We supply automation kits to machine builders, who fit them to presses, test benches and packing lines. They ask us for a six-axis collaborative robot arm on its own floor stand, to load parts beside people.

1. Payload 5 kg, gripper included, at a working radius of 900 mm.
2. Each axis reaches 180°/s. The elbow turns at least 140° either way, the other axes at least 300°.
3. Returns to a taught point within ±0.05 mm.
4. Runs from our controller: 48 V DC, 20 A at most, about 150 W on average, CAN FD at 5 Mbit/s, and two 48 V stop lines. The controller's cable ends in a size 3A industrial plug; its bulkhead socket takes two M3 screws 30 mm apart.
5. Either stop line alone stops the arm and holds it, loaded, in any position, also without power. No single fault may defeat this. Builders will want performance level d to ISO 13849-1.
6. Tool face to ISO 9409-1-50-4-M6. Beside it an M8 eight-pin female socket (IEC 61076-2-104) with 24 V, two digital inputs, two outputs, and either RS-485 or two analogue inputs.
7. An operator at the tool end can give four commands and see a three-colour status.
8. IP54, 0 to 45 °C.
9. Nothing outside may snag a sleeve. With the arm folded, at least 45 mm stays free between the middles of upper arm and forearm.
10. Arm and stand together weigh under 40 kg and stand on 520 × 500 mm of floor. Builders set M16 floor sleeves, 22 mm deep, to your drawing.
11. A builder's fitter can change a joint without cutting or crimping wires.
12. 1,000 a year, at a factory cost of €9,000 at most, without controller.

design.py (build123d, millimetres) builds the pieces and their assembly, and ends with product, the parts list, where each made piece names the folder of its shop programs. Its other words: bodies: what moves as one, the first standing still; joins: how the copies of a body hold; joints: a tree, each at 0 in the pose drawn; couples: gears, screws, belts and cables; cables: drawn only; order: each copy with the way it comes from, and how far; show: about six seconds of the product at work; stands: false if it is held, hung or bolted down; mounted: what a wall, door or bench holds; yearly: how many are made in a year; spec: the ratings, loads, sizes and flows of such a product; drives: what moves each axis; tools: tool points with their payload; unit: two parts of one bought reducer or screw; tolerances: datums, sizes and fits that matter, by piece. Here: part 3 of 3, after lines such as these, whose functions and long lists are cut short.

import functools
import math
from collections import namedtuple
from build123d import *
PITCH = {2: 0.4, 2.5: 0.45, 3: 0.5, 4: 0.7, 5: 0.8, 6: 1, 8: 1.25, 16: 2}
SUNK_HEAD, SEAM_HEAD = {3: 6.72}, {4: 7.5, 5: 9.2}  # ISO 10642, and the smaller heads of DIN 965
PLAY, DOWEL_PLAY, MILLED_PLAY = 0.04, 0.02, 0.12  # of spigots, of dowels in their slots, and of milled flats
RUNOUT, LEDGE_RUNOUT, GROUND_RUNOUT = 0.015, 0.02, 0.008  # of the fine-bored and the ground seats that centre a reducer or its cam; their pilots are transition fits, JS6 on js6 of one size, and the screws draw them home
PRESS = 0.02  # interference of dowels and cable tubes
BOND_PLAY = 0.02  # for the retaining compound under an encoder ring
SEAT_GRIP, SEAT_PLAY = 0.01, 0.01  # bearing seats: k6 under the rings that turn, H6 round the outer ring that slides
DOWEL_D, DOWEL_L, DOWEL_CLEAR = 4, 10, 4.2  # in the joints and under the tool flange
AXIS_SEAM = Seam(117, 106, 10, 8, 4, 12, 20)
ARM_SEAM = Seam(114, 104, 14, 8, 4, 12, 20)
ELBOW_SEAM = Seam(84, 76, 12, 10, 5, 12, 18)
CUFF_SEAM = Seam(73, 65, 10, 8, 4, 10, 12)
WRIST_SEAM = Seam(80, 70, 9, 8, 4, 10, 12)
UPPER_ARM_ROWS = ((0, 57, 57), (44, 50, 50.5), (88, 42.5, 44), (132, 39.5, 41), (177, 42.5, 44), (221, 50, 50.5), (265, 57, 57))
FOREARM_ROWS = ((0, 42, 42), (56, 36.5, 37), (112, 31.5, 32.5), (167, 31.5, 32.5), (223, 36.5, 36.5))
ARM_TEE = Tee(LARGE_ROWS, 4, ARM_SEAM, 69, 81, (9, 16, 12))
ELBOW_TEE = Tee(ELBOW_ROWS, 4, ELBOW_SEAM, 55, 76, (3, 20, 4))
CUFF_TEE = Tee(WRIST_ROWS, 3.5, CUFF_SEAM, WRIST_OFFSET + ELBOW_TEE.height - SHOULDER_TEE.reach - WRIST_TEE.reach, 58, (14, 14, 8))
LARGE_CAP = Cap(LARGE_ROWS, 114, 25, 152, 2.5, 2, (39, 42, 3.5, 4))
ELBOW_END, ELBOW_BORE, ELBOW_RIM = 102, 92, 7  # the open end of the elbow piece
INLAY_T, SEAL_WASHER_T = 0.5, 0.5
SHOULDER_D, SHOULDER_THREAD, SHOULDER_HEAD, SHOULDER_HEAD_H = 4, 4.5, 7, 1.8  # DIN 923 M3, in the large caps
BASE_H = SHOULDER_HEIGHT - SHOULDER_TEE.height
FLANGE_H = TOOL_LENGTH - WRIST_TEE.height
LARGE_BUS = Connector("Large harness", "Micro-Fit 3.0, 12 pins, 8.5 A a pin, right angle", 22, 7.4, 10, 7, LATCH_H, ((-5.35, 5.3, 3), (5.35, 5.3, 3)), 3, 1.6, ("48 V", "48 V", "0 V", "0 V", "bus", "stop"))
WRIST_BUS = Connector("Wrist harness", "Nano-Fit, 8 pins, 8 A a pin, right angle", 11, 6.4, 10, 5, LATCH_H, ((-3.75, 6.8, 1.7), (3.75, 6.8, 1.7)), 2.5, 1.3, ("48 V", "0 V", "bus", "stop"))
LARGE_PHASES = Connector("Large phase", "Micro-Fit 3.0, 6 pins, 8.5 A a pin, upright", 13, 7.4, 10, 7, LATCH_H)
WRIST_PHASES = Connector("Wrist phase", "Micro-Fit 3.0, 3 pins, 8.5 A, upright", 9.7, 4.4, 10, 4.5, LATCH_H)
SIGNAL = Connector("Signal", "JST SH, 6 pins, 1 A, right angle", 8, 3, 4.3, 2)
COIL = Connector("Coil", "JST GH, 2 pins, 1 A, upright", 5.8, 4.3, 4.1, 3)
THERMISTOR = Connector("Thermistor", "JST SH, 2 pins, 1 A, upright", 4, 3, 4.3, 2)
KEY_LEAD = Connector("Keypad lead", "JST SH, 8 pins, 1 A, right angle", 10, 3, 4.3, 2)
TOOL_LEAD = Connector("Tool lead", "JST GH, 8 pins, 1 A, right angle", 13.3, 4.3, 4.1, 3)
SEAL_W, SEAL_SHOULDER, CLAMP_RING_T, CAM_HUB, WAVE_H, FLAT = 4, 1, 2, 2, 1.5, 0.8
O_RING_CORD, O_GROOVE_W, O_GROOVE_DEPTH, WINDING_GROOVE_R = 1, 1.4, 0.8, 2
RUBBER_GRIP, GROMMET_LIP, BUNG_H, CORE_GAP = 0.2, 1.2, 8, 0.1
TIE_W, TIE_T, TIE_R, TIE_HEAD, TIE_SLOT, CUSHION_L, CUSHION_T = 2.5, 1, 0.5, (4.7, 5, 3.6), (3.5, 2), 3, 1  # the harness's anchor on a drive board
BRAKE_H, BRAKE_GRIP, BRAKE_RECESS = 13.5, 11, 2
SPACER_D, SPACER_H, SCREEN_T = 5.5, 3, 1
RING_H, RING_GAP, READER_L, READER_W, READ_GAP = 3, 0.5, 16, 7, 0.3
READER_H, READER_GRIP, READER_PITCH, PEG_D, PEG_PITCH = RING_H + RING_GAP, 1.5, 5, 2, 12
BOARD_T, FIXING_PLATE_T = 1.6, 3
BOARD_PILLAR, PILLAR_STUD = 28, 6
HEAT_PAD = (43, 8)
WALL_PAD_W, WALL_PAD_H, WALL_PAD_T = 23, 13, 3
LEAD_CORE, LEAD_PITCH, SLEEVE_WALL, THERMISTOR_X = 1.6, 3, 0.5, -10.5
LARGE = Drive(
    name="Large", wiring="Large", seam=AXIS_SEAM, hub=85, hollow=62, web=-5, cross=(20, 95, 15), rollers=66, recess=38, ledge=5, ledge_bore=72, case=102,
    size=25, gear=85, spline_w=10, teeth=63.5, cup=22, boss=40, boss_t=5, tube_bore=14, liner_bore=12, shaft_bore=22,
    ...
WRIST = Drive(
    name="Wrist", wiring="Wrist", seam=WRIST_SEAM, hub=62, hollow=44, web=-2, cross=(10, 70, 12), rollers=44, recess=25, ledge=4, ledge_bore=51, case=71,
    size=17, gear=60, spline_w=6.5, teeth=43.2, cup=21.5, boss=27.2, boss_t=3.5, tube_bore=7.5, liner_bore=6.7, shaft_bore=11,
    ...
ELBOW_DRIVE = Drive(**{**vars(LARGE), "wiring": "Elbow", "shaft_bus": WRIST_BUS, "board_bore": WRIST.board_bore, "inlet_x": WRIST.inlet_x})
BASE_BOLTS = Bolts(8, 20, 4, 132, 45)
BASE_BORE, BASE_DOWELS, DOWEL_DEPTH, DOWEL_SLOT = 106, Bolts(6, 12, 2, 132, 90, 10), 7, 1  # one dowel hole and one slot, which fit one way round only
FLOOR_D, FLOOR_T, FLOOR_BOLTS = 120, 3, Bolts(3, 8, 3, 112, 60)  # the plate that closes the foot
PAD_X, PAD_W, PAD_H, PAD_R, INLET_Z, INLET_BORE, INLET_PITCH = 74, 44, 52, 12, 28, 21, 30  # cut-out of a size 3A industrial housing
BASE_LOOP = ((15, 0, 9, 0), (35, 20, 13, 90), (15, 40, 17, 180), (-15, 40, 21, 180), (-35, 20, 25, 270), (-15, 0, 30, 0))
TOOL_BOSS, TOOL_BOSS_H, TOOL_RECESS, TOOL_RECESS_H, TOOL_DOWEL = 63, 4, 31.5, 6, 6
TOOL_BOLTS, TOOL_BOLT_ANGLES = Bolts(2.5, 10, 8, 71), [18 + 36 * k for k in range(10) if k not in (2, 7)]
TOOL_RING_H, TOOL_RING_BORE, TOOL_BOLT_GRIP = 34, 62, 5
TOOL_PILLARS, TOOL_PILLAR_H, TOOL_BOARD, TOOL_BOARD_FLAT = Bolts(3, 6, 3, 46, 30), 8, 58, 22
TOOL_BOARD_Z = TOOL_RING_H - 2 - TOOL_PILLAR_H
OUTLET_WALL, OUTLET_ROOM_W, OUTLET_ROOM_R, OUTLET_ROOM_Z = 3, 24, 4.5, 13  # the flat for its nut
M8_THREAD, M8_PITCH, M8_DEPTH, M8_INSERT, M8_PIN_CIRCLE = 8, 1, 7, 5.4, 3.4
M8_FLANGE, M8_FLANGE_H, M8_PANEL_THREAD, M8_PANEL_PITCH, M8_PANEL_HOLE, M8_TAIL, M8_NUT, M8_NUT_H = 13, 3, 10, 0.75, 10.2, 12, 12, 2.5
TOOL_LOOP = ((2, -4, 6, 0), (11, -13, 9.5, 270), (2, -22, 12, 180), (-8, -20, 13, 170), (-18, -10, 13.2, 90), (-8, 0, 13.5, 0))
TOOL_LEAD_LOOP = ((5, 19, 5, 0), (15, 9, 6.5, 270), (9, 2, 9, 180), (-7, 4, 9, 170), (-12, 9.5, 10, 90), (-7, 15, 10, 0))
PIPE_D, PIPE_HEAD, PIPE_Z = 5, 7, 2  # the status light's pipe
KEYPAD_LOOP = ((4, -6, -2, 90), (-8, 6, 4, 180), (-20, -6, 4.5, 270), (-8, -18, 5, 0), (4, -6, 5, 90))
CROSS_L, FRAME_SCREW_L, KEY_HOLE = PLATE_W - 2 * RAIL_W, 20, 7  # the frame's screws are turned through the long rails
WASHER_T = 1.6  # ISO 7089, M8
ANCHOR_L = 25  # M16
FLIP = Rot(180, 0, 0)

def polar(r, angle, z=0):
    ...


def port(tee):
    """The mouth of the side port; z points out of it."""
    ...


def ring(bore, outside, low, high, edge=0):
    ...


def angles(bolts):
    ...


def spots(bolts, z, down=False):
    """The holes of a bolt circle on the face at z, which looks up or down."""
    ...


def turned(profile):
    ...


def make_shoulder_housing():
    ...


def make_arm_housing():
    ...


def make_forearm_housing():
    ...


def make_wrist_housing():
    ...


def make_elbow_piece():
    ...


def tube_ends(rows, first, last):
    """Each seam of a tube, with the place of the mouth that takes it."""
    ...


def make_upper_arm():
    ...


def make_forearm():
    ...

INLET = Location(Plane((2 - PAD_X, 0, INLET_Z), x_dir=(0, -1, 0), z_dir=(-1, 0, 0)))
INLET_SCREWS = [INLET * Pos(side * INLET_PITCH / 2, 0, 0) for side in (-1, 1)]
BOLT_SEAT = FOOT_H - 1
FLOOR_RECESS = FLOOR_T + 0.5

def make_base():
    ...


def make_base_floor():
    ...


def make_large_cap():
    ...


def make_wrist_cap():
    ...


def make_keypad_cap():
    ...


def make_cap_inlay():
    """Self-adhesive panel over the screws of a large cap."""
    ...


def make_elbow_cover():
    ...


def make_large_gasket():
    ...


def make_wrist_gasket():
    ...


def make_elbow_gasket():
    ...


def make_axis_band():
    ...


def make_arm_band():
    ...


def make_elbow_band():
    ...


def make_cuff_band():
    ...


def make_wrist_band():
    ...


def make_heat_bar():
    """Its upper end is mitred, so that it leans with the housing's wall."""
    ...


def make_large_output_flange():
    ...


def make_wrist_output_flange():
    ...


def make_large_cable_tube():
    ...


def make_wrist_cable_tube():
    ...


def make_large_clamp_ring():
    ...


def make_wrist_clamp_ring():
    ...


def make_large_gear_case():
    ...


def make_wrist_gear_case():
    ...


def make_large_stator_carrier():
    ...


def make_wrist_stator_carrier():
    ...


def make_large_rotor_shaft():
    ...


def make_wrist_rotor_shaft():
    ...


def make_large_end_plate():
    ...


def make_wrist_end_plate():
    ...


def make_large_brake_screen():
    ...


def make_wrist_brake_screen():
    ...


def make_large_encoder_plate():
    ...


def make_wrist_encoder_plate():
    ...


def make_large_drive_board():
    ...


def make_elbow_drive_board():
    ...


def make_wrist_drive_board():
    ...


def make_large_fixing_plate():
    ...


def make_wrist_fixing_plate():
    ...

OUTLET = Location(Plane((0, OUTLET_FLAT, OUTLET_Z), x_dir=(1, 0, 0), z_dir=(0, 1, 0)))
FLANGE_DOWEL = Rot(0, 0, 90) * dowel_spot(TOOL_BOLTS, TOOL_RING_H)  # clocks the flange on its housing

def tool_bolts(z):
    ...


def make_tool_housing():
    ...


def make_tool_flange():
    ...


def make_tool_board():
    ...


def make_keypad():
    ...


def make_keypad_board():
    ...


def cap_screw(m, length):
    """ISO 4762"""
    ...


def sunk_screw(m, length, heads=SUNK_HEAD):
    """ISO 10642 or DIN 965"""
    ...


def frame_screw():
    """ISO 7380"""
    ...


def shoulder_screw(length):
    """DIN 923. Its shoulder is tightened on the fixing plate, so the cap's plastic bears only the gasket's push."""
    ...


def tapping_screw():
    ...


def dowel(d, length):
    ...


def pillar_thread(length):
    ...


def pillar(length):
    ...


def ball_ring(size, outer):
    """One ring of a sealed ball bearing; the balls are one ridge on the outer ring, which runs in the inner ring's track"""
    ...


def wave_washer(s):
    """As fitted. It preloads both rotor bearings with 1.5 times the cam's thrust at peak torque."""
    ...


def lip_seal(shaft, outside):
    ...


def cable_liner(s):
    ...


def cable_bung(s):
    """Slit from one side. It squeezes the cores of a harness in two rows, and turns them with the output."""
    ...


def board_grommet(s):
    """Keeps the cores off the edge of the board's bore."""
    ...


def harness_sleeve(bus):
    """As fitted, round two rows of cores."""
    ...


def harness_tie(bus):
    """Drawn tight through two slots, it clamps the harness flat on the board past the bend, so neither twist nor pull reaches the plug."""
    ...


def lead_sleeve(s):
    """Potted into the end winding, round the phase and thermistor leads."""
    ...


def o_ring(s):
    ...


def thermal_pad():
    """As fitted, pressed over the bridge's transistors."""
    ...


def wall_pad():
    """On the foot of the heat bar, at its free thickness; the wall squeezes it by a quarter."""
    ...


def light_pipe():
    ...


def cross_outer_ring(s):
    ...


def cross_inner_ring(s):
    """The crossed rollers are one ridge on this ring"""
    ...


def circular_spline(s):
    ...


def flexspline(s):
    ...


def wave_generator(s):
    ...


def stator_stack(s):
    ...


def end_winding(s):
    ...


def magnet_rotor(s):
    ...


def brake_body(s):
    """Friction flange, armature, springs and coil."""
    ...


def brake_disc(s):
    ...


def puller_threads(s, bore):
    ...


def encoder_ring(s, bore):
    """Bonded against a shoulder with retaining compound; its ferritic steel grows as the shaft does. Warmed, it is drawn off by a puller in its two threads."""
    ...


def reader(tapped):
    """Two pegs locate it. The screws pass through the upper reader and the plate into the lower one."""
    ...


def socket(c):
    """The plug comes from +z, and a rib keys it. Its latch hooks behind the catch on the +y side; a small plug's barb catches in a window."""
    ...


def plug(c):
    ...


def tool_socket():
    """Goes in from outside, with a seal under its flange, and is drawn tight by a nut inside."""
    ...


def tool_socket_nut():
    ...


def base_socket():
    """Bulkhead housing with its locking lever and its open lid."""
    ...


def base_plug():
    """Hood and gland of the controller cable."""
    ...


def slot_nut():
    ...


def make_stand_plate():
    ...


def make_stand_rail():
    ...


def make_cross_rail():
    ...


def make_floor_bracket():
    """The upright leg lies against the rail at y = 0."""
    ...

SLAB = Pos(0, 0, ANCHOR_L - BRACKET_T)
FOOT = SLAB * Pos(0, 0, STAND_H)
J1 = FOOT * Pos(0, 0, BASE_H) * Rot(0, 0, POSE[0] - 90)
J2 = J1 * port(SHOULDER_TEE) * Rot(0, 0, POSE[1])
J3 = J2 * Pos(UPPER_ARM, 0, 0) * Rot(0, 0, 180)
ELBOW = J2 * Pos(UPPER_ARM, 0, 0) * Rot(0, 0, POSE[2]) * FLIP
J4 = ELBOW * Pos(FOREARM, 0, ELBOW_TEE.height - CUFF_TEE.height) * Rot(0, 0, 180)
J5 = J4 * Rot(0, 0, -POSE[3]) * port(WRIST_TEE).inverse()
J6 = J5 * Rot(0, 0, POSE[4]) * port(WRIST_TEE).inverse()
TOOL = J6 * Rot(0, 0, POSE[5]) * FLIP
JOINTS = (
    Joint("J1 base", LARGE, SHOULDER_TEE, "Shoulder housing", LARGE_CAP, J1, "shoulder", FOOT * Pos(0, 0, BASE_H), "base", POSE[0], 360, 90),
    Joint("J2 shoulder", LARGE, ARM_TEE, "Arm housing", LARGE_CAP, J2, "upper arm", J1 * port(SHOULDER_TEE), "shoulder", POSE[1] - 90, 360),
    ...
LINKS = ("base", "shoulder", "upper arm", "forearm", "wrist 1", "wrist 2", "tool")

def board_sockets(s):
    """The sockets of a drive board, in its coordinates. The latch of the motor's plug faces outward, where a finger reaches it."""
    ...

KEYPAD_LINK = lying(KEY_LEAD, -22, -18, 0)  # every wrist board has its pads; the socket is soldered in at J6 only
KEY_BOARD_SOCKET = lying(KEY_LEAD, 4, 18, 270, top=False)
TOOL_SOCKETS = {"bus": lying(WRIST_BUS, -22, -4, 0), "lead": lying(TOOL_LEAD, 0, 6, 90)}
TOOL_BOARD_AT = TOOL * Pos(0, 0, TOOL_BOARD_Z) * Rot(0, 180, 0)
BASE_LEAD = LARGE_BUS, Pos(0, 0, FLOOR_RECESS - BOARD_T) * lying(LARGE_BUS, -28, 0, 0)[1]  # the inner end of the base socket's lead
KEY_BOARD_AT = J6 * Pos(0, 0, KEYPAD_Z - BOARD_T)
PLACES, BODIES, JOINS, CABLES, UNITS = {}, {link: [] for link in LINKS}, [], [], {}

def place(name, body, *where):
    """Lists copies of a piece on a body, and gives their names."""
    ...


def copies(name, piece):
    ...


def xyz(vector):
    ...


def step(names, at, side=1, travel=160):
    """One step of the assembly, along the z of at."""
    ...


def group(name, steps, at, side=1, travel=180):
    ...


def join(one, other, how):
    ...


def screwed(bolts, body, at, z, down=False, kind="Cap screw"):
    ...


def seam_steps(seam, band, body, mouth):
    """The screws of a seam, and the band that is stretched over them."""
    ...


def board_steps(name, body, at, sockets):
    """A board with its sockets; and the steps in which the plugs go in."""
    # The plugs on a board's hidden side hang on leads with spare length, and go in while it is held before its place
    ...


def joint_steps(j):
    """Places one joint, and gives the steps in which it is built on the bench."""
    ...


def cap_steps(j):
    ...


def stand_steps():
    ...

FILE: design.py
def base_steps():
    inlet = FOOT * INLET
    base = [{"put": place("Base", "base", FOOT)}, step(place("Base socket", "base", inlet), inlet), step(place("Cap screw M3x12", "base", *(FOOT * spot * Pos(0, 0, 4) for spot in INLET_SCREWS)), inlet),
            step(place("Base floor", "base", FOOT * Pos(0, 0, FLOOR_RECESS - FLOOR_T)), FOOT, -1), screwed(FLOOR_BOLTS, "base", FOOT, FLOOR_RECESS - FLOOR_T, down=True, kind="Sunk screw")]
    lead = FOOT * BASE_LEAD[1]
    fixed, loose = place("Base lead socket", "base", lead), place(f"{LARGE_BUS.name} plug", "base", lead)
    join(fixed, ["Base floor-1"], "glue")
    join(loose, fixed, "snap")
    return [*group("foot", [*base, step(fixed, FOOT)], FOOT), screwed(BASE_BOLTS, "base", FOOT, BOLT_SEAT), step(loose, lead, travel=LARGE_BUS.long)]


def tool_steps():
    soldering, plugging = board_steps("Tool board", "tool", TOOL_BOARD_AT, TOOL_SOCKETS.values())
    flange = [{"put": place("Tool flange", "tool", TOOL)}, step(place(f"Pillar M3x{TOOL_PILLAR_H}", "tool", *(TOOL * spot for spot in spots(TOOL_PILLARS, TOOL_BOARD_Z + TOOL_PILLAR_H, down=True))), TOOL, -1),
              *group("tool board", soldering + plugging, TOOL, -1), screwed(TOOL_PILLARS, "tool", TOOL, TOOL_BOARD_Z - BOARD_T, down=True)]
    shell, pin, outlet = place("Tool housing", "tool", TOOL), place("Joint dowel", "tool", TOOL * FLANGE_DOWEL * Pos(0, 0, -DOWEL_L / 2)), TOOL * OUTLET
    join(pin, shell, "press")
    bench = [{"put": shell}, step(pin, TOOL), step(place("Tool socket", "tool", outlet), outlet, travel=20),
             step(place("Tool socket nut", "tool", outlet * Pos(0, 0, -OUTLET_WALL - M8_NUT_H)), outlet, -1, 15)]
    return [*group("tool housing", bench, TOOL), *seam_steps(WRIST_SEAM, "Wrist band", "tool", TOOL * FLIP),
            *group("flange", flange, TOOL), step(place(f"Cap screw M{TOOL_BOLTS.m}x{TOOL_BOLTS.length}", "tool", *(TOOL * spot for spot in tool_bolts(TOOL_RING_H + TOOL_BOLT_GRIP))), TOOL)]


def arm_steps():
    """From the floor to the tool. Machine screws have a locking patch, and those of the drives are class 12.9; spigots that meet the outside get a film of sealant."""
    # Each joint's harness is threaded, pinned and tested on the bench, and stays in its joint. Its free plug goes through the neighbour's side port, or into the base,
    # as the seam is closed, so a joint is changed by pulling plugs. In the base it is plugged in before that, and in the tool housing after that, at the end of its service loop.
    j1, j2, j3, j4, j5, j6 = JOINTS
    root, elbow_port = J2 * port(ARM_TEE), ELBOW * port(ELBOW_TEE)
    steps = [
        *stand_steps(), *base_steps(),
        *group(j1.name, joint_steps(j1), J1, travel=30), *seam_steps(AXIS_SEAM, "Axis band", "base", j1.mouth),
        *group(j2.name, joint_steps(j2), J2, travel=30), *seam_steps(AXIS_SEAM, "Axis band", "shoulder", j2.mouth),
        step(place("Upper arm", "upper arm", root), root), *seam_steps(ARM_SEAM, "Arm band", "upper arm", root),
        *group(j3.name, joint_steps(j3), root, travel=30), *seam_steps(ARM_SEAM, "Arm band", "upper arm", J3 * port(ARM_TEE)),
        step(place("Elbow piece", "forearm", ELBOW), ELBOW), *seam_steps(AXIS_SEAM, "Axis band", "forearm", j3.mouth),
        step(place("Forearm", "forearm", elbow_port), elbow_port), *seam_steps(ELBOW_SEAM, "Elbow band", "forearm", elbow_port),
        *group(j4.name, joint_steps(j4), elbow_port, travel=30), *seam_steps(CUFF_SEAM, "Cuff band", "forearm", J4 * port(CUFF_TEE)),
        *group(j5.name, joint_steps(j5), J4, -1, 30), *seam_steps(WRIST_SEAM, "Wrist band", "wrist 1", j4.mouth),
        *group(j6.name, joint_steps(j6), J5, -1, 30), *seam_steps(WRIST_SEAM, "Wrist band", "wrist 2", j5.mouth),
        *tool_steps(), *(UNITS[j.name]["port plug"] for j in JOINTS), *(one for j in JOINTS for one in cap_steps(j)),
        step(place("Elbow gasket", "forearm", ELBOW * Pos(0, 0, ELBOW_END)), ELBOW), step(place("Elbow cover", "forearm", ELBOW), ELBOW), step(place("Base plug", "base", FOOT * INLET), FOOT * INLET)]
    JOINS.extend([["Elbow gasket-1", "Elbow piece-1", "glue"], ["Elbow cover-1", "Elbow piece-1", "snap"], ["Base plug-1", "Base socket-1", "snap"]])  # the base plug is locked by its socket's lever
    return steps


# ================================================================ cables
def way(body, at, *stations):
    """Stations of a cable, each a point and a direction in the coordinates of at."""
    return [[body, xyz((at * Pos(*point)).position), xyz(((at * Pos(*toward)).position - at.position).normalized())] for point, toward in stations]


def backward(stations):
    return [[body, point, [-v for v in toward]] for body, point, toward in stations[::-1]]


def from_plug(body, at, fitted, aside=0, over=0):
    c, where = fitted
    return way(body, at * where, ((aside, over, c.long + c.out), (0, 0, 1)))


Core = namedtuple("Core", "bus column row finish")
CORE_COLOURS = {"48 V": "red", "0 V": "black", "bus": "green", "stop": "yellow"}


def cores(bus):
    return [Core(bus, (len(bus.pairs) - 1) / 2 - k, row, f"{CORE_COLOURS[pair]} plastic") for k, pair in enumerate(bus.pairs) for row in (-0.5, 0.5)]


def from_pin(core, body, at, fitted):
    return from_plug(body, at, fitted, core.column * core.bus.pitch, core.row * core.bus.pitch)


def in_harness(core, body, at, *stations):
    """One core of a harness whose middle runs in the xz plane of at; a station is x, z and the heading, from +x toward +z."""
    pitch = core.bus.core + CORE_GAP
    return [one for x, z, heading in stations for one in way(body, at * Pos(x, 0, z) * Rot(0, -heading, 0), ((0, core.column * pitch, core.row * pitch), (1, 0, 0)))]


def in_loop(body, at, stations, aside=0, over=0):
    return [one for x, y, z, heading in stations for one in way(body, at * Pos(x, y, z) * Rot(0, 0, heading), ((0, aside, over), (1, 0, 0)))]


def service_loop(core, body, at, fitted, stations):
    """One core from its pin, round a loop, and up onto the axis."""
    pitch, (x, _, z, _) = core.bus.core + CORE_GAP, stations[-1]
    return from_pin(core, body, at, fitted) + in_loop(body, at, stations, core.column * pitch, core.row * pitch) + in_harness(core, body, at, (0, z - x, 90))


def over_board(s, bus):
    """The height of a plug's middle, and the radius of the bend behind it."""
    return s.z_board + BOARD_T + bus.high / 2, 4 * bus.core


def down_shaft(core, j):
    """From the plug through the tie into the cable tube. The cores twist along the tube, with 5 mm of slack between tie and bung that isn't drawn"""
    s = j.drive
    level, bend = over_board(s, core.bus)
    return from_pin(core, j.link, j.at * Pos(0, 0, s.z_board), board_sockets(s)["shaft"]) + in_harness(core, j.link, j.at, (s.tie_x, level, 0), (0, level - bend, -90), (0, s.z_encoder, -90))


def to_port(core, j, onward=None):
    """From the board, down beside the drive, to the middle of the side port, and on through the bung of the joint that is screwed in there."""
    s, tee = j.drive, j.tee
    level, bend = over_board(s, core.bus)
    near, far = s.outlet_x + core.bus.long + core.bus.out + bend, s.case / 2 + bend
    bung = [(tee.reach + onward.drive.web + z, tee.height, 0) for z in (0, BUNG_H)] if onward else []
    return from_pin(core, j.link, j.at * Pos(0, 0, s.z_board), board_sockets(s)["port"]) + in_harness(
        core, j.link, j.at, (near, level - 2 * bend, -90), (near, s.z_rim + 2.5 * bend, -90), (far, s.z_rim - bend, -90), (far, tee.height + 10, -90), (far + 10, tee.height, 0), *bung)


def through_bung(core, j):
    return in_harness(core, j.driven, j.mouth, *((0, j.drive.web + z, 90) for z in (0, BUNG_H)))


def cable(d, finish, stations):
    CABLES.append({"d": d, "finish": finish, "through": stations})


def lay_harnesses():
    j1, j2, j3, j4, j5, j6 = JOINTS
    for core in cores(LARGE_BUS):
        lead = way("base", FOOT * BASE_LEAD[1], ((core.column * LARGE_BUS.pitch, core.row * LARGE_BUS.pitch, 0), (0, 0, -1)))
        for one, other in ((in_harness(core, "base", FOOT, (2 - PAD_X, INLET_Z, 0), (-BASE_BORE / 2, INLET_Z, 0)), lead),
                           (service_loop(core, "base", FOOT, BASE_LEAD, BASE_LOOP) + through_bung(core, j1), down_shaft(core, j1)),
                           (to_port(core, j1, j2), down_shaft(core, j2)), (to_port(core, j2), to_port(core, j3))):
            cable(LARGE_BUS.core, core.finish, one + backward(other))
    for core in cores(WRIST_BUS):
        elbow = in_harness(core, "forearm", j3.mouth, (35, -ELBOW_TEE.height, 180), (0, 30 - ELBOW_TEE.height, 90)) + through_bung(core, j3)
        for one, other in ((down_shaft(core, j3), to_port(core, j4) + elbow), (down_shaft(core, j4), to_port(core, j5, j4)), (down_shaft(core, j5), to_port(core, j6, j5)),
                           (down_shaft(core, j6), service_loop(core, "tool", TOOL_BOARD_AT, TOOL_SOCKETS["bus"], TOOL_LOOP) + through_bung(core._replace(column=-core.column, row=-core.row), j6))):
            cable(WRIST_BUS.core, core.finish, one + backward(other))


def lay_cables():
    lay_harnesses()
    j6 = JOINTS[-1]
    for j in JOINTS:
        s, sockets = j.drive, board_sockets(j.drive)
        board = j.at * Pos(0, 0, s.z_board)
        in_sleeve = lambda spot: way(j.link, j.at * Pos(spot), ((0, s.sleeve_y, s.z_rim + 1), (0, 0, -1)), ((0, s.sleeve_y, s.z_stack_top + s.winding), (0, 0, -1)))
        for column, finish in enumerate(("blue plastic", "yellow plastic", "green plastic"), -1):
            for row in s.phase_rows:  # the phase cores lie round the thermistor's lead
                angle = math.copysign(90 - 60 * column, row) if row else 90 - 120 * column
                cable(LEAD_CORE, finish, from_plug(j.link, board, sockets["motor"], -column * LEAD_PITCH, row * LEAD_PITCH) + in_sleeve(polar((s.sleeve - LEAD_CORE) / 2 - SLEEVE_WALL - CORE_GAP, angle)))
        cable(1, "white plastic", from_plug(j.link, board, sockets["thermistor"]) + way(j.link, j.at, ((THERMISTOR_X, s.sleeve_y, s.z_skirt + 2), (0, 0, -1))) + in_sleeve(Vector()))
        cable(1.5, "red plastic", from_plug(j.link, board, sockets["brake"]) + way(j.link, j.at, (polar(s.brake / 2 + 6.5, s.coil_angle, s.z_brake + 14), (0, 0, -1)), (polar(s.brake / 2, s.coil_angle, s.z_brake + 7.5), polar(-1, s.coil_angle))))
        for name, side, z in (("motor encoder", -1, s.z_encoder - RING_H / 2), ("output encoder", 1, s.z_ring + RING_H / 2)):
            cable(1, "grey plastic", from_plug(j.link, board, sockets[name]) + way(j.link, j.at, ((side * READER_L / 2, s.reader_y - 2.8, z), (-side, 0, 0))))
    cable(1, "grey plastic", from_plug(j6.link, J6 * Pos(0, 0, WRIST.z_board), KEYPAD_LINK) + in_loop(j6.link, J6 * Pos(0, 0, WRIST.z_fixing), KEYPAD_LOOP) + backward(from_plug(j6.link, KEY_BOARD_AT, KEY_BOARD_SOCKET)))
    cable(1.2, "grey plastic", from_plug("tool", TOOL_BOARD_AT, TOOL_SOCKETS["lead"]) + in_loop("tool", TOOL_BOARD_AT, TOOL_LEAD_LOOP) + way("tool", TOOL * OUTLET, ((0, M8_PIN_CIRCLE / 2, -M8_TAIL), (0, 0, 1))))
    # Only the first part of the controller's 5 m cable is drawn
    cable(11, "black rubber", way("base", FOOT * INLET, ((0, 0, 90), (0, 0, 1))) + way("base", SLAB, ((-308, -12, 42), (-0.5, -1, -0.7)), ((-260, -205, 5.5), (0.45, -1, 0))))


ORDER = arm_steps()
lay_cables()

if __name__ == "__main__":
    assembly = Compound(children=[
        *copies("Base", make_base()),  # Base
        *copies("Base floor", make_base_floor()),  # Base floor
        *copies("Shoulder housing", make_shoulder_housing()),  # Shoulder housing
        *copies("Arm housing", make_arm_housing()),  # Arm housing
        *copies("Upper arm", make_upper_arm()),  # Upper arm
        *copies("Elbow piece", make_elbow_piece()),  # Elbow piece
        *copies("Elbow cover", make_elbow_cover()),  # Elbow cover
        *copies("Forearm", make_forearm()),  # Forearm
        *copies("Forearm housing", make_forearm_housing()),  # Forearm housing
        *copies("Wrist housing", make_wrist_housing()),  # Wrist housing
        *copies("Tool housing", make_tool_housing()),  # Tool housing
        *copies("Tool flange", make_tool_flange()),  # Tool flange
        *copies("Tool board", make_tool_board()),  # Tool board
        *copies("Large cap", make_large_cap()),  # Large cap
        *copies("Cap inlay", make_cap_inlay()),  # Cap inlay
        *copies("Wrist cap", make_wrist_cap()),  # Wrist cap
        *copies("Keypad cap", make_keypad_cap()),  # Keypad cap
        *copies("Keypad", make_keypad()),  # Keypad
        *copies("Keypad board", make_keypad_board()),  # Keypad board
        *copies("Large gasket", make_large_gasket()),  # Large gasket
        *copies("Wrist gasket", make_wrist_gasket()),  # Wrist gasket
        *copies("Elbow gasket", make_elbow_gasket()),  # Elbow gasket
        *copies("Axis band", make_axis_band()),  # Axis band
        *copies("Arm band", make_arm_band()),  # Arm band
        *copies("Elbow band", make_elbow_band()),  # Elbow band
        *copies("Cuff band", make_cuff_band()),  # Cuff band
        *copies("Wrist band", make_wrist_band()),  # Wrist band
        *copies("Stand plate", make_stand_plate()),  # Stand plate
        *copies("Stand rail", make_stand_rail()),  # Stand rail
        *copies("Cross rail", make_cross_rail()),  # Cross rail
        *copies("Floor bracket", make_floor_bracket()),  # Floor bracket
        *copies("Large output flange", make_large_output_flange()),  # Large output flange
        *copies("Large cable tube", make_large_cable_tube()),  # Large cable tube
        *copies("Large clamp ring", make_large_clamp_ring()),  # Large clamp ring
        *copies("Large gear case", make_large_gear_case()),  # Large gear case
        *copies("Large stator carrier", make_large_stator_carrier()),  # Large stator carrier
        *copies("Large rotor shaft", make_large_rotor_shaft()),  # Large rotor shaft
        *copies("Large end plate", make_large_end_plate()),  # Large end plate
        *copies("Large brake screen", make_large_brake_screen()),  # Large brake screen
        *copies("Large encoder plate", make_large_encoder_plate()),  # Large encoder plate
        *copies("Large drive board", make_large_drive_board()),  # Large drive board

        *copies("Elbow drive board", make_elbow_drive_board()),  # Elbow drive board
        *copies("Large fixing plate", make_large_fixing_plate()),  # Large fixing plate
        *copies("Heat bar", make_heat_bar()),  # Heat bar
        *copies("Large output bearing outer ring", cross_outer_ring(LARGE)),  # Large output bearing outer ring
        *copies("Large output bearing inner ring", cross_inner_ring(LARGE)),  # Large output bearing inner ring
        *copies("Large circular spline", circular_spline(LARGE)),  # Large circular spline
        *copies("Large flexspline", flexspline(LARGE)),  # Large flexspline
        *copies("Large wave generator", wave_generator(LARGE)),  # Large wave generator
        *copies("Large motor stator", stator_stack(LARGE)),  # Large motor stator
        *copies("Large motor winding", end_winding(LARGE)),  # Large motor winding
        *copies("Large lead sleeve", lead_sleeve(LARGE)),  # Large lead sleeve
        *copies("Large motor rotor", magnet_rotor(LARGE)),  # Large motor rotor
        *copies("Large brake", brake_body(LARGE)),  # Large brake
        *copies("Large brake disc", brake_disc(LARGE)),  # Large brake disc
        *copies("Large motor encoder ring", encoder_ring(LARGE, LARGE.ring_seat)),  # Large motor encoder ring
        *copies("Large output encoder ring", encoder_ring(LARGE, LARGE.tube_end)),  # Large output encoder ring
        *copies("Large motor encoder reader", reader(tapped=True)),  # Large motor encoder reader
        *copies("Large output encoder reader", reader(tapped=False)),  # Large output encoder reader
        *copies("Large output seal", lip_seal(LARGE.hub, LARGE.cross[1])),  # Large output seal
        *copies("Large grease seal", lip_seal(LARGE.front[0], LARGE.grease_seal)),  # Large grease seal
        *copies("Large tube seal", lip_seal(LARGE.inner[0], LARGE.cam_bore)),  # Large tube seal
        *copies("Large O-ring", o_ring(LARGE)),  # Large O-ring
        *copies("Large cable liner", cable_liner(LARGE)),  # Large cable liner
        *copies("Large wave washer", wave_washer(LARGE)),  # Large wave washer
        *copies("Large grommet", board_grommet(LARGE)),  # Large grommet
        *copies("Large cable bung", cable_bung(LARGE)),  # Large cable bung
        *copies("Elbow cable bung", cable_bung(ELBOW_DRIVE)),  # Elbow cable bung
        *copies("Wrist output flange", make_wrist_output_flange()),  # Wrist output flange
        *copies("Wrist cable tube", make_wrist_cable_tube()),  # Wrist cable tube
        *copies("Wrist clamp ring", make_wrist_clamp_ring()),  # Wrist clamp ring
        *copies("Wrist gear case", make_wrist_gear_case()),  # Wrist gear case
        *copies("Wrist stator carrier", make_wrist_stator_carrier()),  # Wrist stator carrier
        *copies("Wrist rotor shaft", make_wrist_rotor_shaft()),  # Wrist rotor shaft
        *copies("Wrist end plate", make_wrist_end_plate()),  # Wrist end plate
        *copies("Wrist brake screen", make_wrist_brake_screen()),  # Wrist brake screen
        *copies("Wrist encoder plate", make_wrist_encoder_plate()),  # Wrist encoder plate
        *copies("Wrist drive board", make_wrist_drive_board()),  # Wrist drive board
        *copies("Wrist fixing plate", make_wrist_fixing_plate()),  # Wrist fixing plate
        *copies("Wrist output bearing outer ring", cross_outer_ring(WRIST)),  # Wrist output bearing outer ring
        *copies("Wrist output bearing inner ring", cross_inner_ring(WRIST)),  # Wrist output bearing inner ring
        *copies("Wrist circular spline", circular_spline(WRIST)),  # Wrist circular spline
        *copies("Wrist flexspline", flexspline(WRIST)),  # Wrist flexspline
        *copies("Wrist wave generator", wave_generator(WRIST)),  # Wrist wave generator
        *copies("Wrist motor stator", stator_stack(WRIST)),  # Wrist motor stator
        *copies("Wrist motor winding", end_winding(WRIST)),  # Wrist motor winding
        *copies("Wrist lead sleeve", lead_sleeve(WRIST)),  # Wrist lead sleeve
        *copies("Wrist motor rotor", magnet_rotor(WRIST)),  # Wrist motor rotor
        *copies("Wrist brake", brake_body(WRIST)),  # Wrist brake
        *copies("Wrist brake disc", brake_disc(WRIST)),  # Wrist brake disc
        *copies("Wrist motor encoder ring", encoder_ring(WRIST, WRIST.ring_seat)),  # Wrist motor encoder ring
        *copies("Wrist output encoder ring", encoder_ring(WRIST, WRIST.tube_end)),  # Wrist output encoder ring
        *copies("Wrist motor encoder reader", reader(tapped=True)),  # Wrist motor encoder reader
        *copies("Wrist output encoder reader", reader(tapped=False)),  # Wrist output encoder reader
        *copies("Wrist output seal", lip_seal(WRIST.hub, WRIST.cross[1])),  # Wrist output seal
        *copies("Wrist grease seal", lip_seal(WRIST.front[0], WRIST.grease_seal)),  # Wrist grease seal
        *copies("Wrist tube seal", lip_seal(WRIST.inner[0], WRIST.cam_bore)),  # Wrist tube seal
        *copies("Wrist O-ring", o_ring(WRIST)),  # Wrist O-ring
        *copies("Wrist cable liner", cable_liner(WRIST)),  # Wrist cable liner
        *copies("Wrist wave washer", wave_washer(WRIST)),  # Wrist wave washer
        *copies("Wrist grommet", board_grommet(WRIST)),  # Wrist grommet
        *copies("Wrist cable bung", cable_bung(WRIST)),  # Wrist cable bung
        *copies("Bearing 40x52x7 inner ring", ball_ring(LARGE.front, outer=False)),  # Bearing 40x52x7 inner ring
        *copies("Bearing 40x52x7 outer ring", ball_ring(LARGE.front, outer=True)),  # Bearing 40x52x7 outer ring
        *copies("Bearing 30x42x7 inner ring", ball_ring(LARGE.rear, outer=False)),  # Bearing 30x42x7 inner ring
        *copies("Bearing 30x42x7 outer ring", ball_ring(LARGE.rear, outer=True)),  # Bearing 30x42x7 outer ring
        *copies("Bearing 17x23x4 inner ring", ball_ring(LARGE.inner, outer=False)),  # Bearing 17x23x4 inner ring
        *copies("Bearing 17x23x4 outer ring", ball_ring(LARGE.inner, outer=True)),  # Bearing 17x23x4 outer ring
        *copies("Bearing 10x15x4 inner ring", ball_ring(WRIST.inner, outer=False)),  # Bearing 10x15x4 inner ring
        *copies("Bearing 10x15x4 outer ring", ball_ring(WRIST.inner, outer=True)),  # Bearing 10x15x4 outer ring
        *copies("Bearing 17x26x5 inner ring", ball_ring(WRIST.rear, outer=False)),  # Bearing 17x26x5 inner ring
        *copies("Bearing 17x26x5 outer ring", ball_ring(WRIST.rear, outer=True)),  # Bearing 17x26x5 outer ring
        *copies("Large harness socket", socket(LARGE_BUS)),  # Large harness socket
        *copies("Large harness plug", plug(LARGE_BUS)),  # Large harness plug
        *copies("Large harness sleeve", harness_sleeve(LARGE_BUS)),  # Large harness sleeve
        *copies("Large harness tie", harness_tie(LARGE_BUS)),  # Large harness tie
        *copies("Wrist harness socket", socket(WRIST_BUS)),  # Wrist harness socket
        *copies("Wrist harness plug", plug(WRIST_BUS)),  # Wrist harness plug
        *copies("Wrist harness sleeve", harness_sleeve(WRIST_BUS)),  # Wrist harness sleeve
        *copies("Wrist harness tie", harness_tie(WRIST_BUS)),  # Wrist harness tie
        *copies("Large phase socket", socket(LARGE_PHASES)),  # Large phase socket
        *copies("Large phase plug", plug(LARGE_PHASES)),  # Large phase plug
        *copies("Wrist phase socket", socket(WRIST_PHASES)),  # Wrist phase socket
        *copies("Wrist phase plug", plug(WRIST_PHASES)),  # Wrist phase plug
        *copies("Signal socket", socket(SIGNAL)),  # Signal socket
        *copies("Signal plug", plug(SIGNAL)),  # Signal plug
        *copies("Coil socket", socket(COIL)),  # Coil socket
        *copies("Coil plug", plug(COIL)),  # Coil plug
        *copies("Thermistor socket", socket(THERMISTOR)),  # Thermistor socket
        *copies("Thermistor plug", plug(THERMISTOR)),  # Thermistor plug
        *copies("Keypad lead socket", socket(KEY_LEAD)),  # Keypad lead socket
        *copies("Keypad lead plug", plug(KEY_LEAD)),  # Keypad lead plug
        *copies("Tool lead socket", socket(TOOL_LEAD)),  # Tool lead socket
        *copies("Tool lead plug", plug(TOOL_LEAD)),  # Tool lead plug
        *copies("Base socket", base_socket()),  # Base socket
        *copies("Base plug", base_plug()),  # Base plug
        *copies("Base lead socket", socket(LARGE_BUS)),  # Base lead socket
        *copies("Tool socket", tool_socket()),  # Tool socket
        *copies("Tool socket nut", tool_socket_nut()),  # Tool socket nut
        *copies("Light pipe", light_pipe()),  # Light pipe
        *copies("Thermal pad", thermal_pad()),  # Thermal pad
        *copies("Wall pad", wall_pad()),  # Wall pad
        *copies("Screen spacer", turned(ring(3.2, SPACER_D, 0, SPACER_H))),  # Screen spacer
        *copies("Slot nut", slot_nut()),  # Slot nut
        *copies("Dowel", dowel(BASE_DOWELS.m, BASE_DOWELS.length)),  # Dowel
        *copies("Joint dowel", dowel(DOWEL_D, DOWEL_L)),  # Joint dowel
        *copies("Washer M8", turned(ring(8.4, 16, 0, WASHER_T))),  # Washer M8
        *copies("Anchor screw", cap_screw(16, ANCHOR_L)),  # Anchor screw
        *copies("Frame screw", frame_screw()),  # Frame screw
        *copies("Shoulder screw", shoulder_screw(LARGE_CAP.wall)),  # Shoulder screw
        *copies("Tapping screw", tapping_screw()),  # Tapping screw
        *copies("Sealing washer", turned(ring(3.2, 6, 0, SEAL_WASHER_T))),  # Sealing washer
        *copies("Cap screw M2.5x10", cap_screw(2.5, 10)),  # Cap screw M2.5x10
        *copies("Cap screw M2x10", cap_screw(2, 10)),  # Cap screw M2x10
        *copies("Cap screw M3x12", cap_screw(3, 12)),  # Cap screw M3x12
        *copies("Cap screw M3x16", cap_screw(3, 16)),  # Cap screw M3x16
        *copies("Cap screw M3x20", cap_screw(3, 20)),  # Cap screw M3x20
        *copies("Cap screw M3x30", cap_screw(3, 30)),  # Cap screw M3x30
        *copies("Cap screw M3x40", cap_screw(3, 40)),  # Cap screw M3x40
        *copies("Cap screw M3x6", cap_screw(3, 6)),  # Cap screw M3x6
        *copies("Cap screw M3x8", cap_screw(3, 8)),  # Cap screw M3x8
        *copies("Cap screw M4x16", cap_screw(4, 16)),  # Cap screw M4x16
        *copies("Cap screw M4x25", cap_screw(4, 25)),  # Cap screw M4x25
        *copies("Cap screw M4x55", cap_screw(4, 55)),  # Cap screw M4x55
        *copies("Cap screw M5x12", cap_screw(5, 12)),  # Cap screw M5x12
        *copies("Cap screw M5x20", cap_screw(5, 20)),  # Cap screw M5x20
        *copies("Cap screw M6x16", cap_screw(6, 16)),  # Cap screw M6x16
        *copies("Cap screw M8x16", cap_screw(8, 16)),  # Cap screw M8x16
        *copies("Cap screw M8x20", cap_screw(8, 20)),  # Cap screw M8x20
        *copies("Cap screw M8x30", cap_screw(8, 30)),  # Cap screw M8x30
        *copies("Pillar M3x28", pillar(28)),  # Pillar M3x28
        *copies("Pillar M3x6", pillar(6)),  # Pillar M3x6
        *copies("Pillar M3x8", pillar(8)),  # Pillar M3x8
        *copies("Seam screw M4x10", sunk_screw(4, 10, SEAM_HEAD)),  # Seam screw M4x10
        *copies("Seam screw M4x12", sunk_screw(4, 12, SEAM_HEAD)),  # Seam screw M4x12
        *copies("Seam screw M5x12", sunk_screw(5, 12, SEAM_HEAD)),  # Seam screw M5x12
        *copies("Sunk screw M3x6", sunk_screw(3, 6)),  # Sunk screw M3x6
        *copies("Sunk screw M3x8", sunk_screw(3, 8)),  # Sunk screw M3x8
    ])


# ================================================================ product
GREY, WHITE, BLUE = "#a4a5aa", "#efede8", "#1c357f"


def made(material, finish, *names):
    return {name: {"folder": name.lower().replace(" ", "_"), "material": material, "finish": finish} for name in names}


def bought(sold_as, material, finish, grams, **more):
    return {"bought": sold_as, "material": material, "finish": finish, "grams": grams, **more}


def thread(m, start, end, male=False, pitch=None):
    return {"male": male, "d": m, "pitch": pitch or PITCH[m], "from": xyz(start), "to": xyz(end)}


def drive_pieces(s):
    """The makers of reducers, output bearings, brakes and encoders bore and drill them to order; the output seals are moulded to order."""
    g = s.grams
    gear = f"strain wave reducer, high-torque cup component set {s.size} with hollow cam, 100 to 1, " + "{} N m at 2000 rpm, {} N m mean, {} N m peak".format(*s.gear_nm)
    motor = f"frameless torque motor {s.gear} x {s.stack}, bore {s.rotor_bore}, {s.motor_nm} N m, 48 V, 3000 rpm, with 10k thermistor"
    cross = "bolted crossed roller bearing {} x {} x {}, sealed, static {} kN".format(*s.cross, s.cross_kn)
    brake = f"slim spring-applied brake {s.brake_nm} N m, 48 V, bore {s.brake_seat}, {s.brake} x {BRAKE_H}"
    counting, absolute = (f"magnetic encoder ring and reader {s.ring}, bore {bore} H6, {kind}, 3.3 V" for bore, kind in ((s.ring_seat, "16384 steps"), (s.tube_end, "absolute 19 bit")))
    tapped = [thread(b.m, polar(b.circle / 2, a, low), polar(b.circle / 2, a, s.cross[2])) for b, low in ((s.output_bolts, 0), (s.cup_bolts, 4)) for a in angles(b)]
    pulled = lambda bore: [thread(puller_threads(s, bore).m, spot.position, spot.position + (0, 0, RING_H)) for spot in spots(puller_threads(s, bore), 0)]
    parts = {
        "output bearing outer ring": bought(cross, "bearing steel", "ground steel", g["outer"]),
        "output bearing inner ring": bought(cross, "bearing steel", "ground steel", g["inner"], threads=tapped),
        "circular spline": bought(gear, "cast iron", "grey steel", g["spline"]),
        "flexspline": bought(gear, "alloy steel", "bright steel", g["cup"]),
        "wave generator": bought(gear, "bearing steel", "bright steel", g["cam"]),
        "motor stator": bought(motor, "laminated silicon steel", "steel", g["stack"]),
        "motor winding": bought(motor, "copper, potted", "copper", g["windings"] / 2),
        "lead sleeve": bought(motor, "silicone", "white rubber", 0.1),
        "motor rotor": bought(motor, "steel ring with neodymium magnets", "nickel", g["rotor"]),
        "brake": bought(brake, "mild steel S235", "zinc steel", g["brake"]),
        "brake disc": bought(brake, "steel hub with linings", "black linings", g["disc"]),
        "motor encoder ring": bought(counting, "stainless steel 430", "black magnetic rim on steel", g["rings"][0], threads=pulled(s.ring_seat)),
        "motor encoder reader": bought(counting, "zinc die casting", "zinc", 2, threads=[thread(2, (x, 0, 0), (x, 0, READER_H)) for x in (-READER_PITCH / 2, READER_PITCH / 2)]),
        "output encoder ring": bought(absolute, "stainless steel 430", "black magnetic rim on steel", g["rings"][1], threads=pulled(s.tube_end)),
        "output encoder reader": bought(absolute, "zinc die casting", "zinc", 2),
        "output seal": bought(f"rotary shaft seal {s.hub} x {s.cross[1]} x {SEAL_W}, nbr", "rubber", "black rubber", round(s.hub / 10)),
        "grease seal": bought(f"rotary shaft seal {s.front[0]} x {s.grease_seal} x {SEAL_W}, nbr", "rubber", "black rubber", round(s.front[0] / 12)),
        "tube seal": bought(f"rotary shaft seal {s.inner[0]} x {s.cam_bore} x {SEAL_W}, nbr", "rubber", "black rubber", round(s.cam_bore / 12)),
        "O-ring": {"bought": f"ORING {s.gear - 2 * O_RING_CORD}x{O_RING_CORD}"},
        "cable liner": bought(f"nylon tubing {s.tube_bore} x {s.liner_bore}, cut to length, as a cable bush", "PA6", "white plastic", g["liner"]),
        "grommet": bought(f"open grommet for a hole of {s.board_bore} in a panel of {BOARD_T}", "rubber", "black rubber", round(s.board_bore / 35, 1)),
        "wave washer": bought(f"wave spring washer for a bearing seat of {s.rear[1]}, {s.wave_n} N at {WAVE_H} high", "spring steel", "bright steel", round(s.rear[1] * s.wave_t / 16, 1), flexible=True)}
    named = lambda *names: (f"{s.name} {name}" for name in names)
    return {**dict(zip(named(*parts), parts.values())),
            **made("aluminium 7075-T6", "hard anodised aluminium", *named("output flange")),
            **made("aluminium 6061-T6", "aluminium", *named("gear case", "stator carrier", "end plate", "encoder plate")),
            **made("aluminium 5052-H32", "aluminium", *named("fixing plate")),
            **made("galvanised steel DX51D", "zinc steel", *named("brake screen")),
            **made("steel C45", "blackened steel", *named("rotor shaft", "cable tube", "clamp ring")),
            **made("foam", "dark grey foam", *named("gasket"))}


def standard_pieces():
    pieces = {}
    for name in PLACES:
        kind, _, size = name.rpartition(" ")
        if standard := {"Cap screw": "ISO4762", "Sunk screw": "ISO10642", "Washer": "ISO7089"}.get(kind):
            pieces[name] = {"bought": f"{standard} {size}", "finish": "zinc steel"}
    for m, length in sorted({(seam.m, seam.length) for seam in (AXIS_SEAM, ARM_SEAM, ELBOW_SEAM, CUFF_SEAM, WRIST_SEAM)}):
        pieces[f"Seam screw M{m}x{length}"] = bought(f"countersunk screw DIN 965 M{m}x{length}, hexalobular, class 8.8", "steel", "zinc steel", round(m * m * length / 150, 1),
                                                     threads=[thread(m, (0, 0, (m - SEAM_HEAD[m]) / 2), (0, 0, -length), male=True)])
    for s in (LARGE, ELBOW_DRIVE, WRIST):
        pieces[f"{s.wiring} cable bung"] = bought(f"split cable grommet, round, for a bore of {s.liner_bore}, {BUNG_H} long, slit for {2 * len(s.shaft_bus.pairs)} cores of {s.shaft_bus.core}",
                                                  "rubber", "black rubber", round(s.liner_bore ** 2 / 160, 1))
    for bus in (LARGE_BUS, WRIST_BUS):
        pieces[f"{bus.name} sleeve"] = bought(f"chloroprene cable sleeve for {2 * len(bus.pairs)} cores of {bus.core}, cut {CUSHION_L} long", "rubber", "black rubber", 0.2)
        pieces[f"{bus.name} tie"] = bought(f"cable tie {TIE_W} x 100, nylon, heat stabilised, 80 N", "PA6", "black plastic", 0.2, flexible=True)
    for length in sorted({BOARD_PILLAR, LARGE.plate_pillar, WRIST.plate_pillar, TOOL_PILLAR_H}):
        pieces[f"Pillar M3x{length}"] = bought(f"hexagon pillar with stud, M3, {length} long, brass", "brass", "nickel", round(0.2 * length, 1),
                                               threads=[thread(3, (0, 0, 0), (0, 0, -PILLAR_STUD), male=True), thread(3, (0, 0, length), (0, 0, length - pillar_thread(length)))])
    for size in sorted({size for s in (LARGE, WRIST) for size in (s.inner, s.front, s.rear)}):
        grams = (size[1] ** 2 - size[0] ** 2) * size[2] * 0.0042
        for part, share in (("inner", 0.4), ("outer", 0.6)):
            pieces["Bearing {}x{}x{} {} ring".format(*size, part)] = bought("thin section ball bearing {} x {} x {}, radial, sealed".format(*size), "bearing steel", "ground steel", round(grams * share, 1))
    for c in (LARGE_BUS, WRIST_BUS, LARGE_PHASES, WRIST_PHASES, SIGNAL, COIL, THERMISTOR, KEY_LEAD, TOOL_LEAD):
        for part, sold in (("socket", "board socket"), ("plug", "crimp plug")):
            pieces[f"{c.name} {part}"] = bought(f"{sold}, connector {c.sold_as}", "PA6", "black plastic" if c.long > 5 else "white plastic", round(c.wide * c.high * c.long / 600, 1))
    return pieces


def fit(size, d, z, at=Location(), **more):
    """A round face whose band lies about its size as drawn."""
    return {"at": xyz((at * Pos(polar(d / 2, 100, z))).position), "size": size, **more}


def mouth_fit(seam, at):
    return fit("JS7", seam.spigot, 1 - seam.depth, at)


def spigot_fit(seam, at=Location()):
    return fit("js7", seam.spigot - PLAY, -1, at)


def drive_fits(s):
    """The chain from the output bearing to both splines and the cam, the bearing seats, and the seats of stator and encoders."""
    true = {"position": RUNOUT}
    cup_pilot = [fit("js6", s.cross[0] - SEAT_PLAY, s.z_cup + 1)] * (s.cross[0] > s.inner[0])
    fits = {
        "output flange": [fit("js7", s.recess - PLAY, s.z_bearing + 1), spigot_fit(s.seam)],
        "cable tube": [fit("js6", s.cross[0] + PRESS, s.z_cup - 3), *cup_pilot, fit("js6", s.inner[0] - SEAT_PLAY, s.z_cam, ra=0.4), fit("js6", s.tube_end - BOND_PLAY, s.z_ring + 1)],
        "gear case": [fit("js6", s.ledge_bore, s.z_case - 1), fit("JS6", s.gear, s.z_gear, **true)],
        "stator carrier": [fit("js6", s.gear, s.z_case_top - 1), fit("JS6", s.gear, s.z_stack_top), fit("JS6", s.register, s.z_pilot + 1, **true), fit("JS6", s.front[1], s.z_front + 1, **true)],
        "rotor shaft": [fit("js6", s.front[0] + SEAT_GRIP, s.z_front + 1, ra=0.4), fit("js6", s.rear[0] + SEAT_GRIP, s.z_rear + 1), fit("js6", s.cam_bore, s.z_gear - 1, position=GROUND_RUNOUT),
                        fit("js6", s.ring_seat - BOND_PLAY, s.z_encoder - 1), fit("js7", s.rotor_bore - PLAY, s.z_stack_top)],
        "end plate": [fit("js6", s.register, s.z_carrier_top - 1), fit("JS6", s.rear[1] + SEAT_PLAY, s.z_rear + 1, **true), fit("H7", s.brake, s.z_brake + 1)],
        "encoder plate": [fit("JS6", s.inner[1] - SEAT_GRIP, s.z_plate_top - 1)]}
    return {f"{s.name} {name}": features for name, features in fits.items()}


def tolerances():
    fits = {**drive_fits(LARGE), **drive_fits(WRIST),
            "Base": [mouth_fit(AXIS_SEAM, Pos(0, 0, BASE_H))], "Elbow piece": [mouth_fit(AXIS_SEAM, FLIP), mouth_fit(ELBOW_SEAM, port(ELBOW_TEE))],
            "Upper arm": [spigot_fit(*end) for end in tube_ends(UPPER_ARM_ROWS, ARM_SEAM, ARM_SEAM)], "Forearm": [spigot_fit(*end) for end in tube_ends(FOREARM_ROWS, ELBOW_SEAM, CUFF_SEAM)],
            "Tool housing": [mouth_fit(WRIST_SEAM, FLIP), fit("JS7", TOOL_RING_BORE, TOOL_RING_H - 1)],
            "Tool flange": [fit("js7", TOOL_RING_BORE - PLAY, TOOL_RING_H - 1), fit("h8", TOOL_BOSS, FLANGE_H - 1), fit("H7", TOOL_RECESS, FLANGE_H - 1)]}
    for j in JOINTS:
        s = j.drive
        fits[j.housing] = [fit("JS6", s.cross[1], s.z_cup - 1), fit("JS6", s.ledge_bore, s.z_cup + 1, position=LEDGE_RUNOUT), mouth_fit(j.tee.seam, port(j.tee))]
    stated = {name: {"general": "ISO 2768-fH", "features": features} for name, features in fits.items()}
    for s in (LARGE, WRIST):  # measured from the shoulder and the pilot
        for name, pilot, z in (("gear case", s.ledge_bore, s.z_case), ("stator carrier", s.gear, s.z_case_top)):
            stated[f"{s.name} {name}"]["datums"] = [xyz(polar(pilot / 2 + 2, 100, z)), xyz(polar(pilot / 2, 100, z - 1))]
    return stated


def sense(j):
    """1 where the housing turns on its output, -1 where the output turns in the housing."""
    return 1 if LINKS.index(j.link) > LINKS.index(j.driven) else -1


def hinges(j):
    on, moves = (j.driven, j.link)[::sense(j)]
    at, axis = xyz(j.at.position), j.at.z_axis.direction * (-1 if j.at is J4 else 1)
    return [{"name": j.name, "type": "hinge", "on": on, "moves": moves, "at": at, "axis": xyz(axis), "range": [-j.travel - j.angle, j.travel - j.angle]},
            {"name": j.name + " rotor", "type": "hinge", "on": j.link, "moves": j.name + " rotor", "at": at, "axis": xyz(axis * -sense(j))}]


def move(seconds, *degrees):
    return {"move": {j.name: d for j, d in zip(JOINTS, degrees)}, "seconds": seconds}


product = {
    "name": "Six-axis collaborative robot arm",
    "yearly": 1000,
    "pieces": {
        # The castings leave the foundry solution treated and aged to T6, and are machined after that.
        **made("aluminium A356", f"{GREY} paint", "Base", "Shoulder housing", "Arm housing", "Upper arm"),
        **made("aluminium A356", f"{WHITE} paint", "Elbow piece", "Forearm", "Forearm housing", "Wrist housing"),
        **made("ABS", f"{WHITE} plastic", "Large cap", "Cap inlay", "Elbow cover"),
        **made("ABS", f"{GREY} plastic", "Wrist cap", "Keypad cap"),
        **made("silicone", f"{BLUE} rubber", "Axis band", "Arm band", "Elbow band", "Cuff band", "Wrist band"),
        **made("silicone", "#77797d rubber", "Keypad"),
        **made("foam", "dark grey foam", "Elbow gasket"),
        **made("aluminium 6061-T6", "#dcdcd8 anodised aluminium", "Tool housing", "Tool flange"),
        **made("aluminium 5052-H32", "aluminium", "Base floor"),
        **made("aluminium 6061-T6", "aluminium", "Stand plate", "Floor bracket"),
        **made("aluminium 6063-T6", "aluminium", "Stand rail", "Cross rail", "Heat bar"),
        **made("FR4", "green", "Large drive board", "Elbow drive board", "Wrist drive board", "Tool board", "Keypad board"),
        **drive_pieces(LARGE), **drive_pieces(WRIST), **standard_pieces(),
        "Tapping screw": {"bought": "TAPPING 2.2x6.5"},
        "Dowel": {"bought": f"ISO2338 {BASE_DOWELS.m}x{BASE_DOWELS.length}"},
        "Frame screw": {"bought": f"ISO7380 M8x{FRAME_SCREW_L}"},
        "Anchor screw": {"bought": f"ISO4762 M16x{ANCHOR_L}", "finish": "blackened steel"},
        "Joint dowel": {"bought": f"ISO2338 {DOWEL_D}x{DOWEL_L}"},
        "Screen spacer": bought(f"round spacer M3 x {SPACER_H}, bore 3.2, outside {SPACER_D}, brass", "brass", "nickel", 0.4),
        "Thermal pad": bought("soft thermal gap pad {} x {}, 5 W/mK, self-adhesive".format(*HEAT_PAD), "silicone", "grey rubber", 6),
        "Wall pad": bought(f"soft thermal gap pad {WALL_PAD_W} x {WALL_PAD_H} x {WALL_PAD_T}, 5 W/mK, self-adhesive", "silicone", "grey rubber", 2.6),
        "Shoulder screw": bought(f"slotted pan head shoulder screw DIN 923 M3, shoulder {SHOULDER_D} x {LARGE_CAP.wall}", "steel", "zinc steel", 1,
                                 threads=[thread(3, (0, 0, -LARGE_CAP.wall), (0, 0, -LARGE_CAP.wall - SHOULDER_THREAD), male=True)]),
        "Light pipe": bought(f"press-fit light pipe {PIPE_D}, frosted head", "PC", "clear", 0.2),
        "Base lead socket": bought("cable socket on a self-adhesive mount, connector Micro-Fit 3.0, 12 pins, 8.5 A a pin", "PA6", "black plastic", 4),
        "Sealing washer": bought(f"nylon sealing washer 3.2 x 6 x {SEAL_WASHER_T}", "PA6", "white plastic", 0.01),
        "Slot nut": bought("T-slot nut for profile, slot 8, M8, steel", "steel", "zinc steel", 11, threads=[thread(8, (0, 0, 1.2), (0, 0, -6.4))]),
        "Base socket": bought("industrial connector size 3A, bulkhead socket with lever, lid and gasket, 48 V, power contacts of 40 A, earth, and four contacts for bus and stop lines", "zinc die casting", "dark grey paint", 70),
        "Base plug": bought("industrial connector size 3A, plug of the 5 m controller cable, 48 V 20 A", "zinc die casting", "dark grey paint", 90),
        "Tool socket": bought("circular connector M8 A, 8 pins, female, panel, front mount, with seal, 30 V, 1.5 A", "brass", "nickel", 7,
                              threads=[thread(M8_PANEL_THREAD, (0, 0, 0), (0, 0, -M8_TAIL), male=True, pitch=M8_PANEL_PITCH), thread(M8_THREAD, (0, 0, M8_FLANGE_H), (0, 0, M8_FLANGE_H - M8_DEPTH), pitch=M8_PITCH)]),
        "Tool socket nut": bought(f"panel nut M{M8_PANEL_THREAD}x{M8_PANEL_PITCH}, {M8_NUT} across flats", "brass", "nickel", 1, threads=[thread(M8_PANEL_THREAD, (0, 0, 0), (0, 0, M8_NUT_H), pitch=M8_PANEL_PITCH)])},
    "tolerances": tolerances(),
    "bodies": BODIES,
    "joins": JOINS,
    "joints": [hinge for j in JOINTS for hinge in hinges(j)],
    "couples": [{"follows": j.name + " rotor", "drive": j.name, "ratio": -100, "between": UNITS[j.name]["gear"], "unit": True} for j in JOINTS],
    # rated: the lesser of the reducer's mean torque and what the motor gives through it at 70%; peak: the reducer's
    "drives": [{"joint": j.name, "by": UNITS[j.name]["motor"], "rated": j.drive.rated, "peak": j.drive.peak, "speed": 180, "brake": True} for j in JOINTS],
    "tools": [{"on": "Tool flange-1", "at": xyz((TOOL * Pos(0, 0, FLANGE_H)).position), "payload_kg": 5}],
    # Supply: 48 V, 20 A at most, from the controller through the base socket. Main fuse, current limit and braking resistors are in the controller.
    # The cable's earth core ends on the socket's shell, which is screwed to the bare pad of the base.
    # 48 V (red), 0 V (black), the bus pair (green) and the stop pair (yellow) run from board to board through each cable tube and side port.
    # Up to J3 a pole is four cores of 0.75 mm2 on four pins, 22 A with all pins loaded. Beyond the elbow board's 12 A fuse it is two cores of 0.5 mm2 on two pins, for 10.3 A at most lasting.
    # Stop pair: two 48 V lines, each through its own channel of the stop button and the controller's safety relay, and fused there at 2 A. Neither meets the motor rail in the arm.
    # On each board either line takes the torque off and closes the brake alone, through parts of its own. The run line switches the gate drivers' 12 V and the brake coil's return.
    # The brake line is the only supply of the six brake coils, 0.9 A, and enables the buffer in the six PWM lines. So a stop survives any one fault, whatever the processors
    # or the turning motors do, and the tool keeps its power. Each board reads back its gate supply, its buffer and its brake output; the controller opens each line alone at every start.
    # Each drive board makes 12 V, 0.3 A for its gate drivers and 3.3 V, 0.3 A for its controller and encoders. The tool board makes 24 V, 0.8 A for the tool socket.
    # At each joint: phase leads of 0.75 mm2 from the board's bridge to the stator (two to a phase at J1 to J3, 17 A; one at the wrist, 8.5 A), a pair to the winding's thermistor,
    # a pair from the brake output to the coil, and a flat lead to each encoder reader. A drive cuts back at 100 C in its winding or 85 C at its bridge.
    "cables": CABLES,
    "order": ORDER,
    "show": [move(1.6, -35, 75, -20, -50, 174, 0), move(0.7, -35, 95, 0, -90, 174, 60), move(0.7, -35, 75, -20, -50, 174, 60),
             move(1.4, 100, 70, -10, -55, 174, -120), move(0.7, 100, 95, 0, -90, 174, -200), move(2, 0, 80, -165, 90, 0, 160), move(1.4, 0, 0, 0, 0, 0, 0)],
    "stands": False,
    "mounted": [f"{name}-{k}" for name in ("Floor bracket", "Anchor screw") for k in (1, 2, 3, 4)],
    "spec": {"grams": 36000, "volts": 48, "watts": 150, "ip": 54, "celsius": [0, 45]},  # the arm's 25 kg, and an estimate of 11 kg for the stand
}
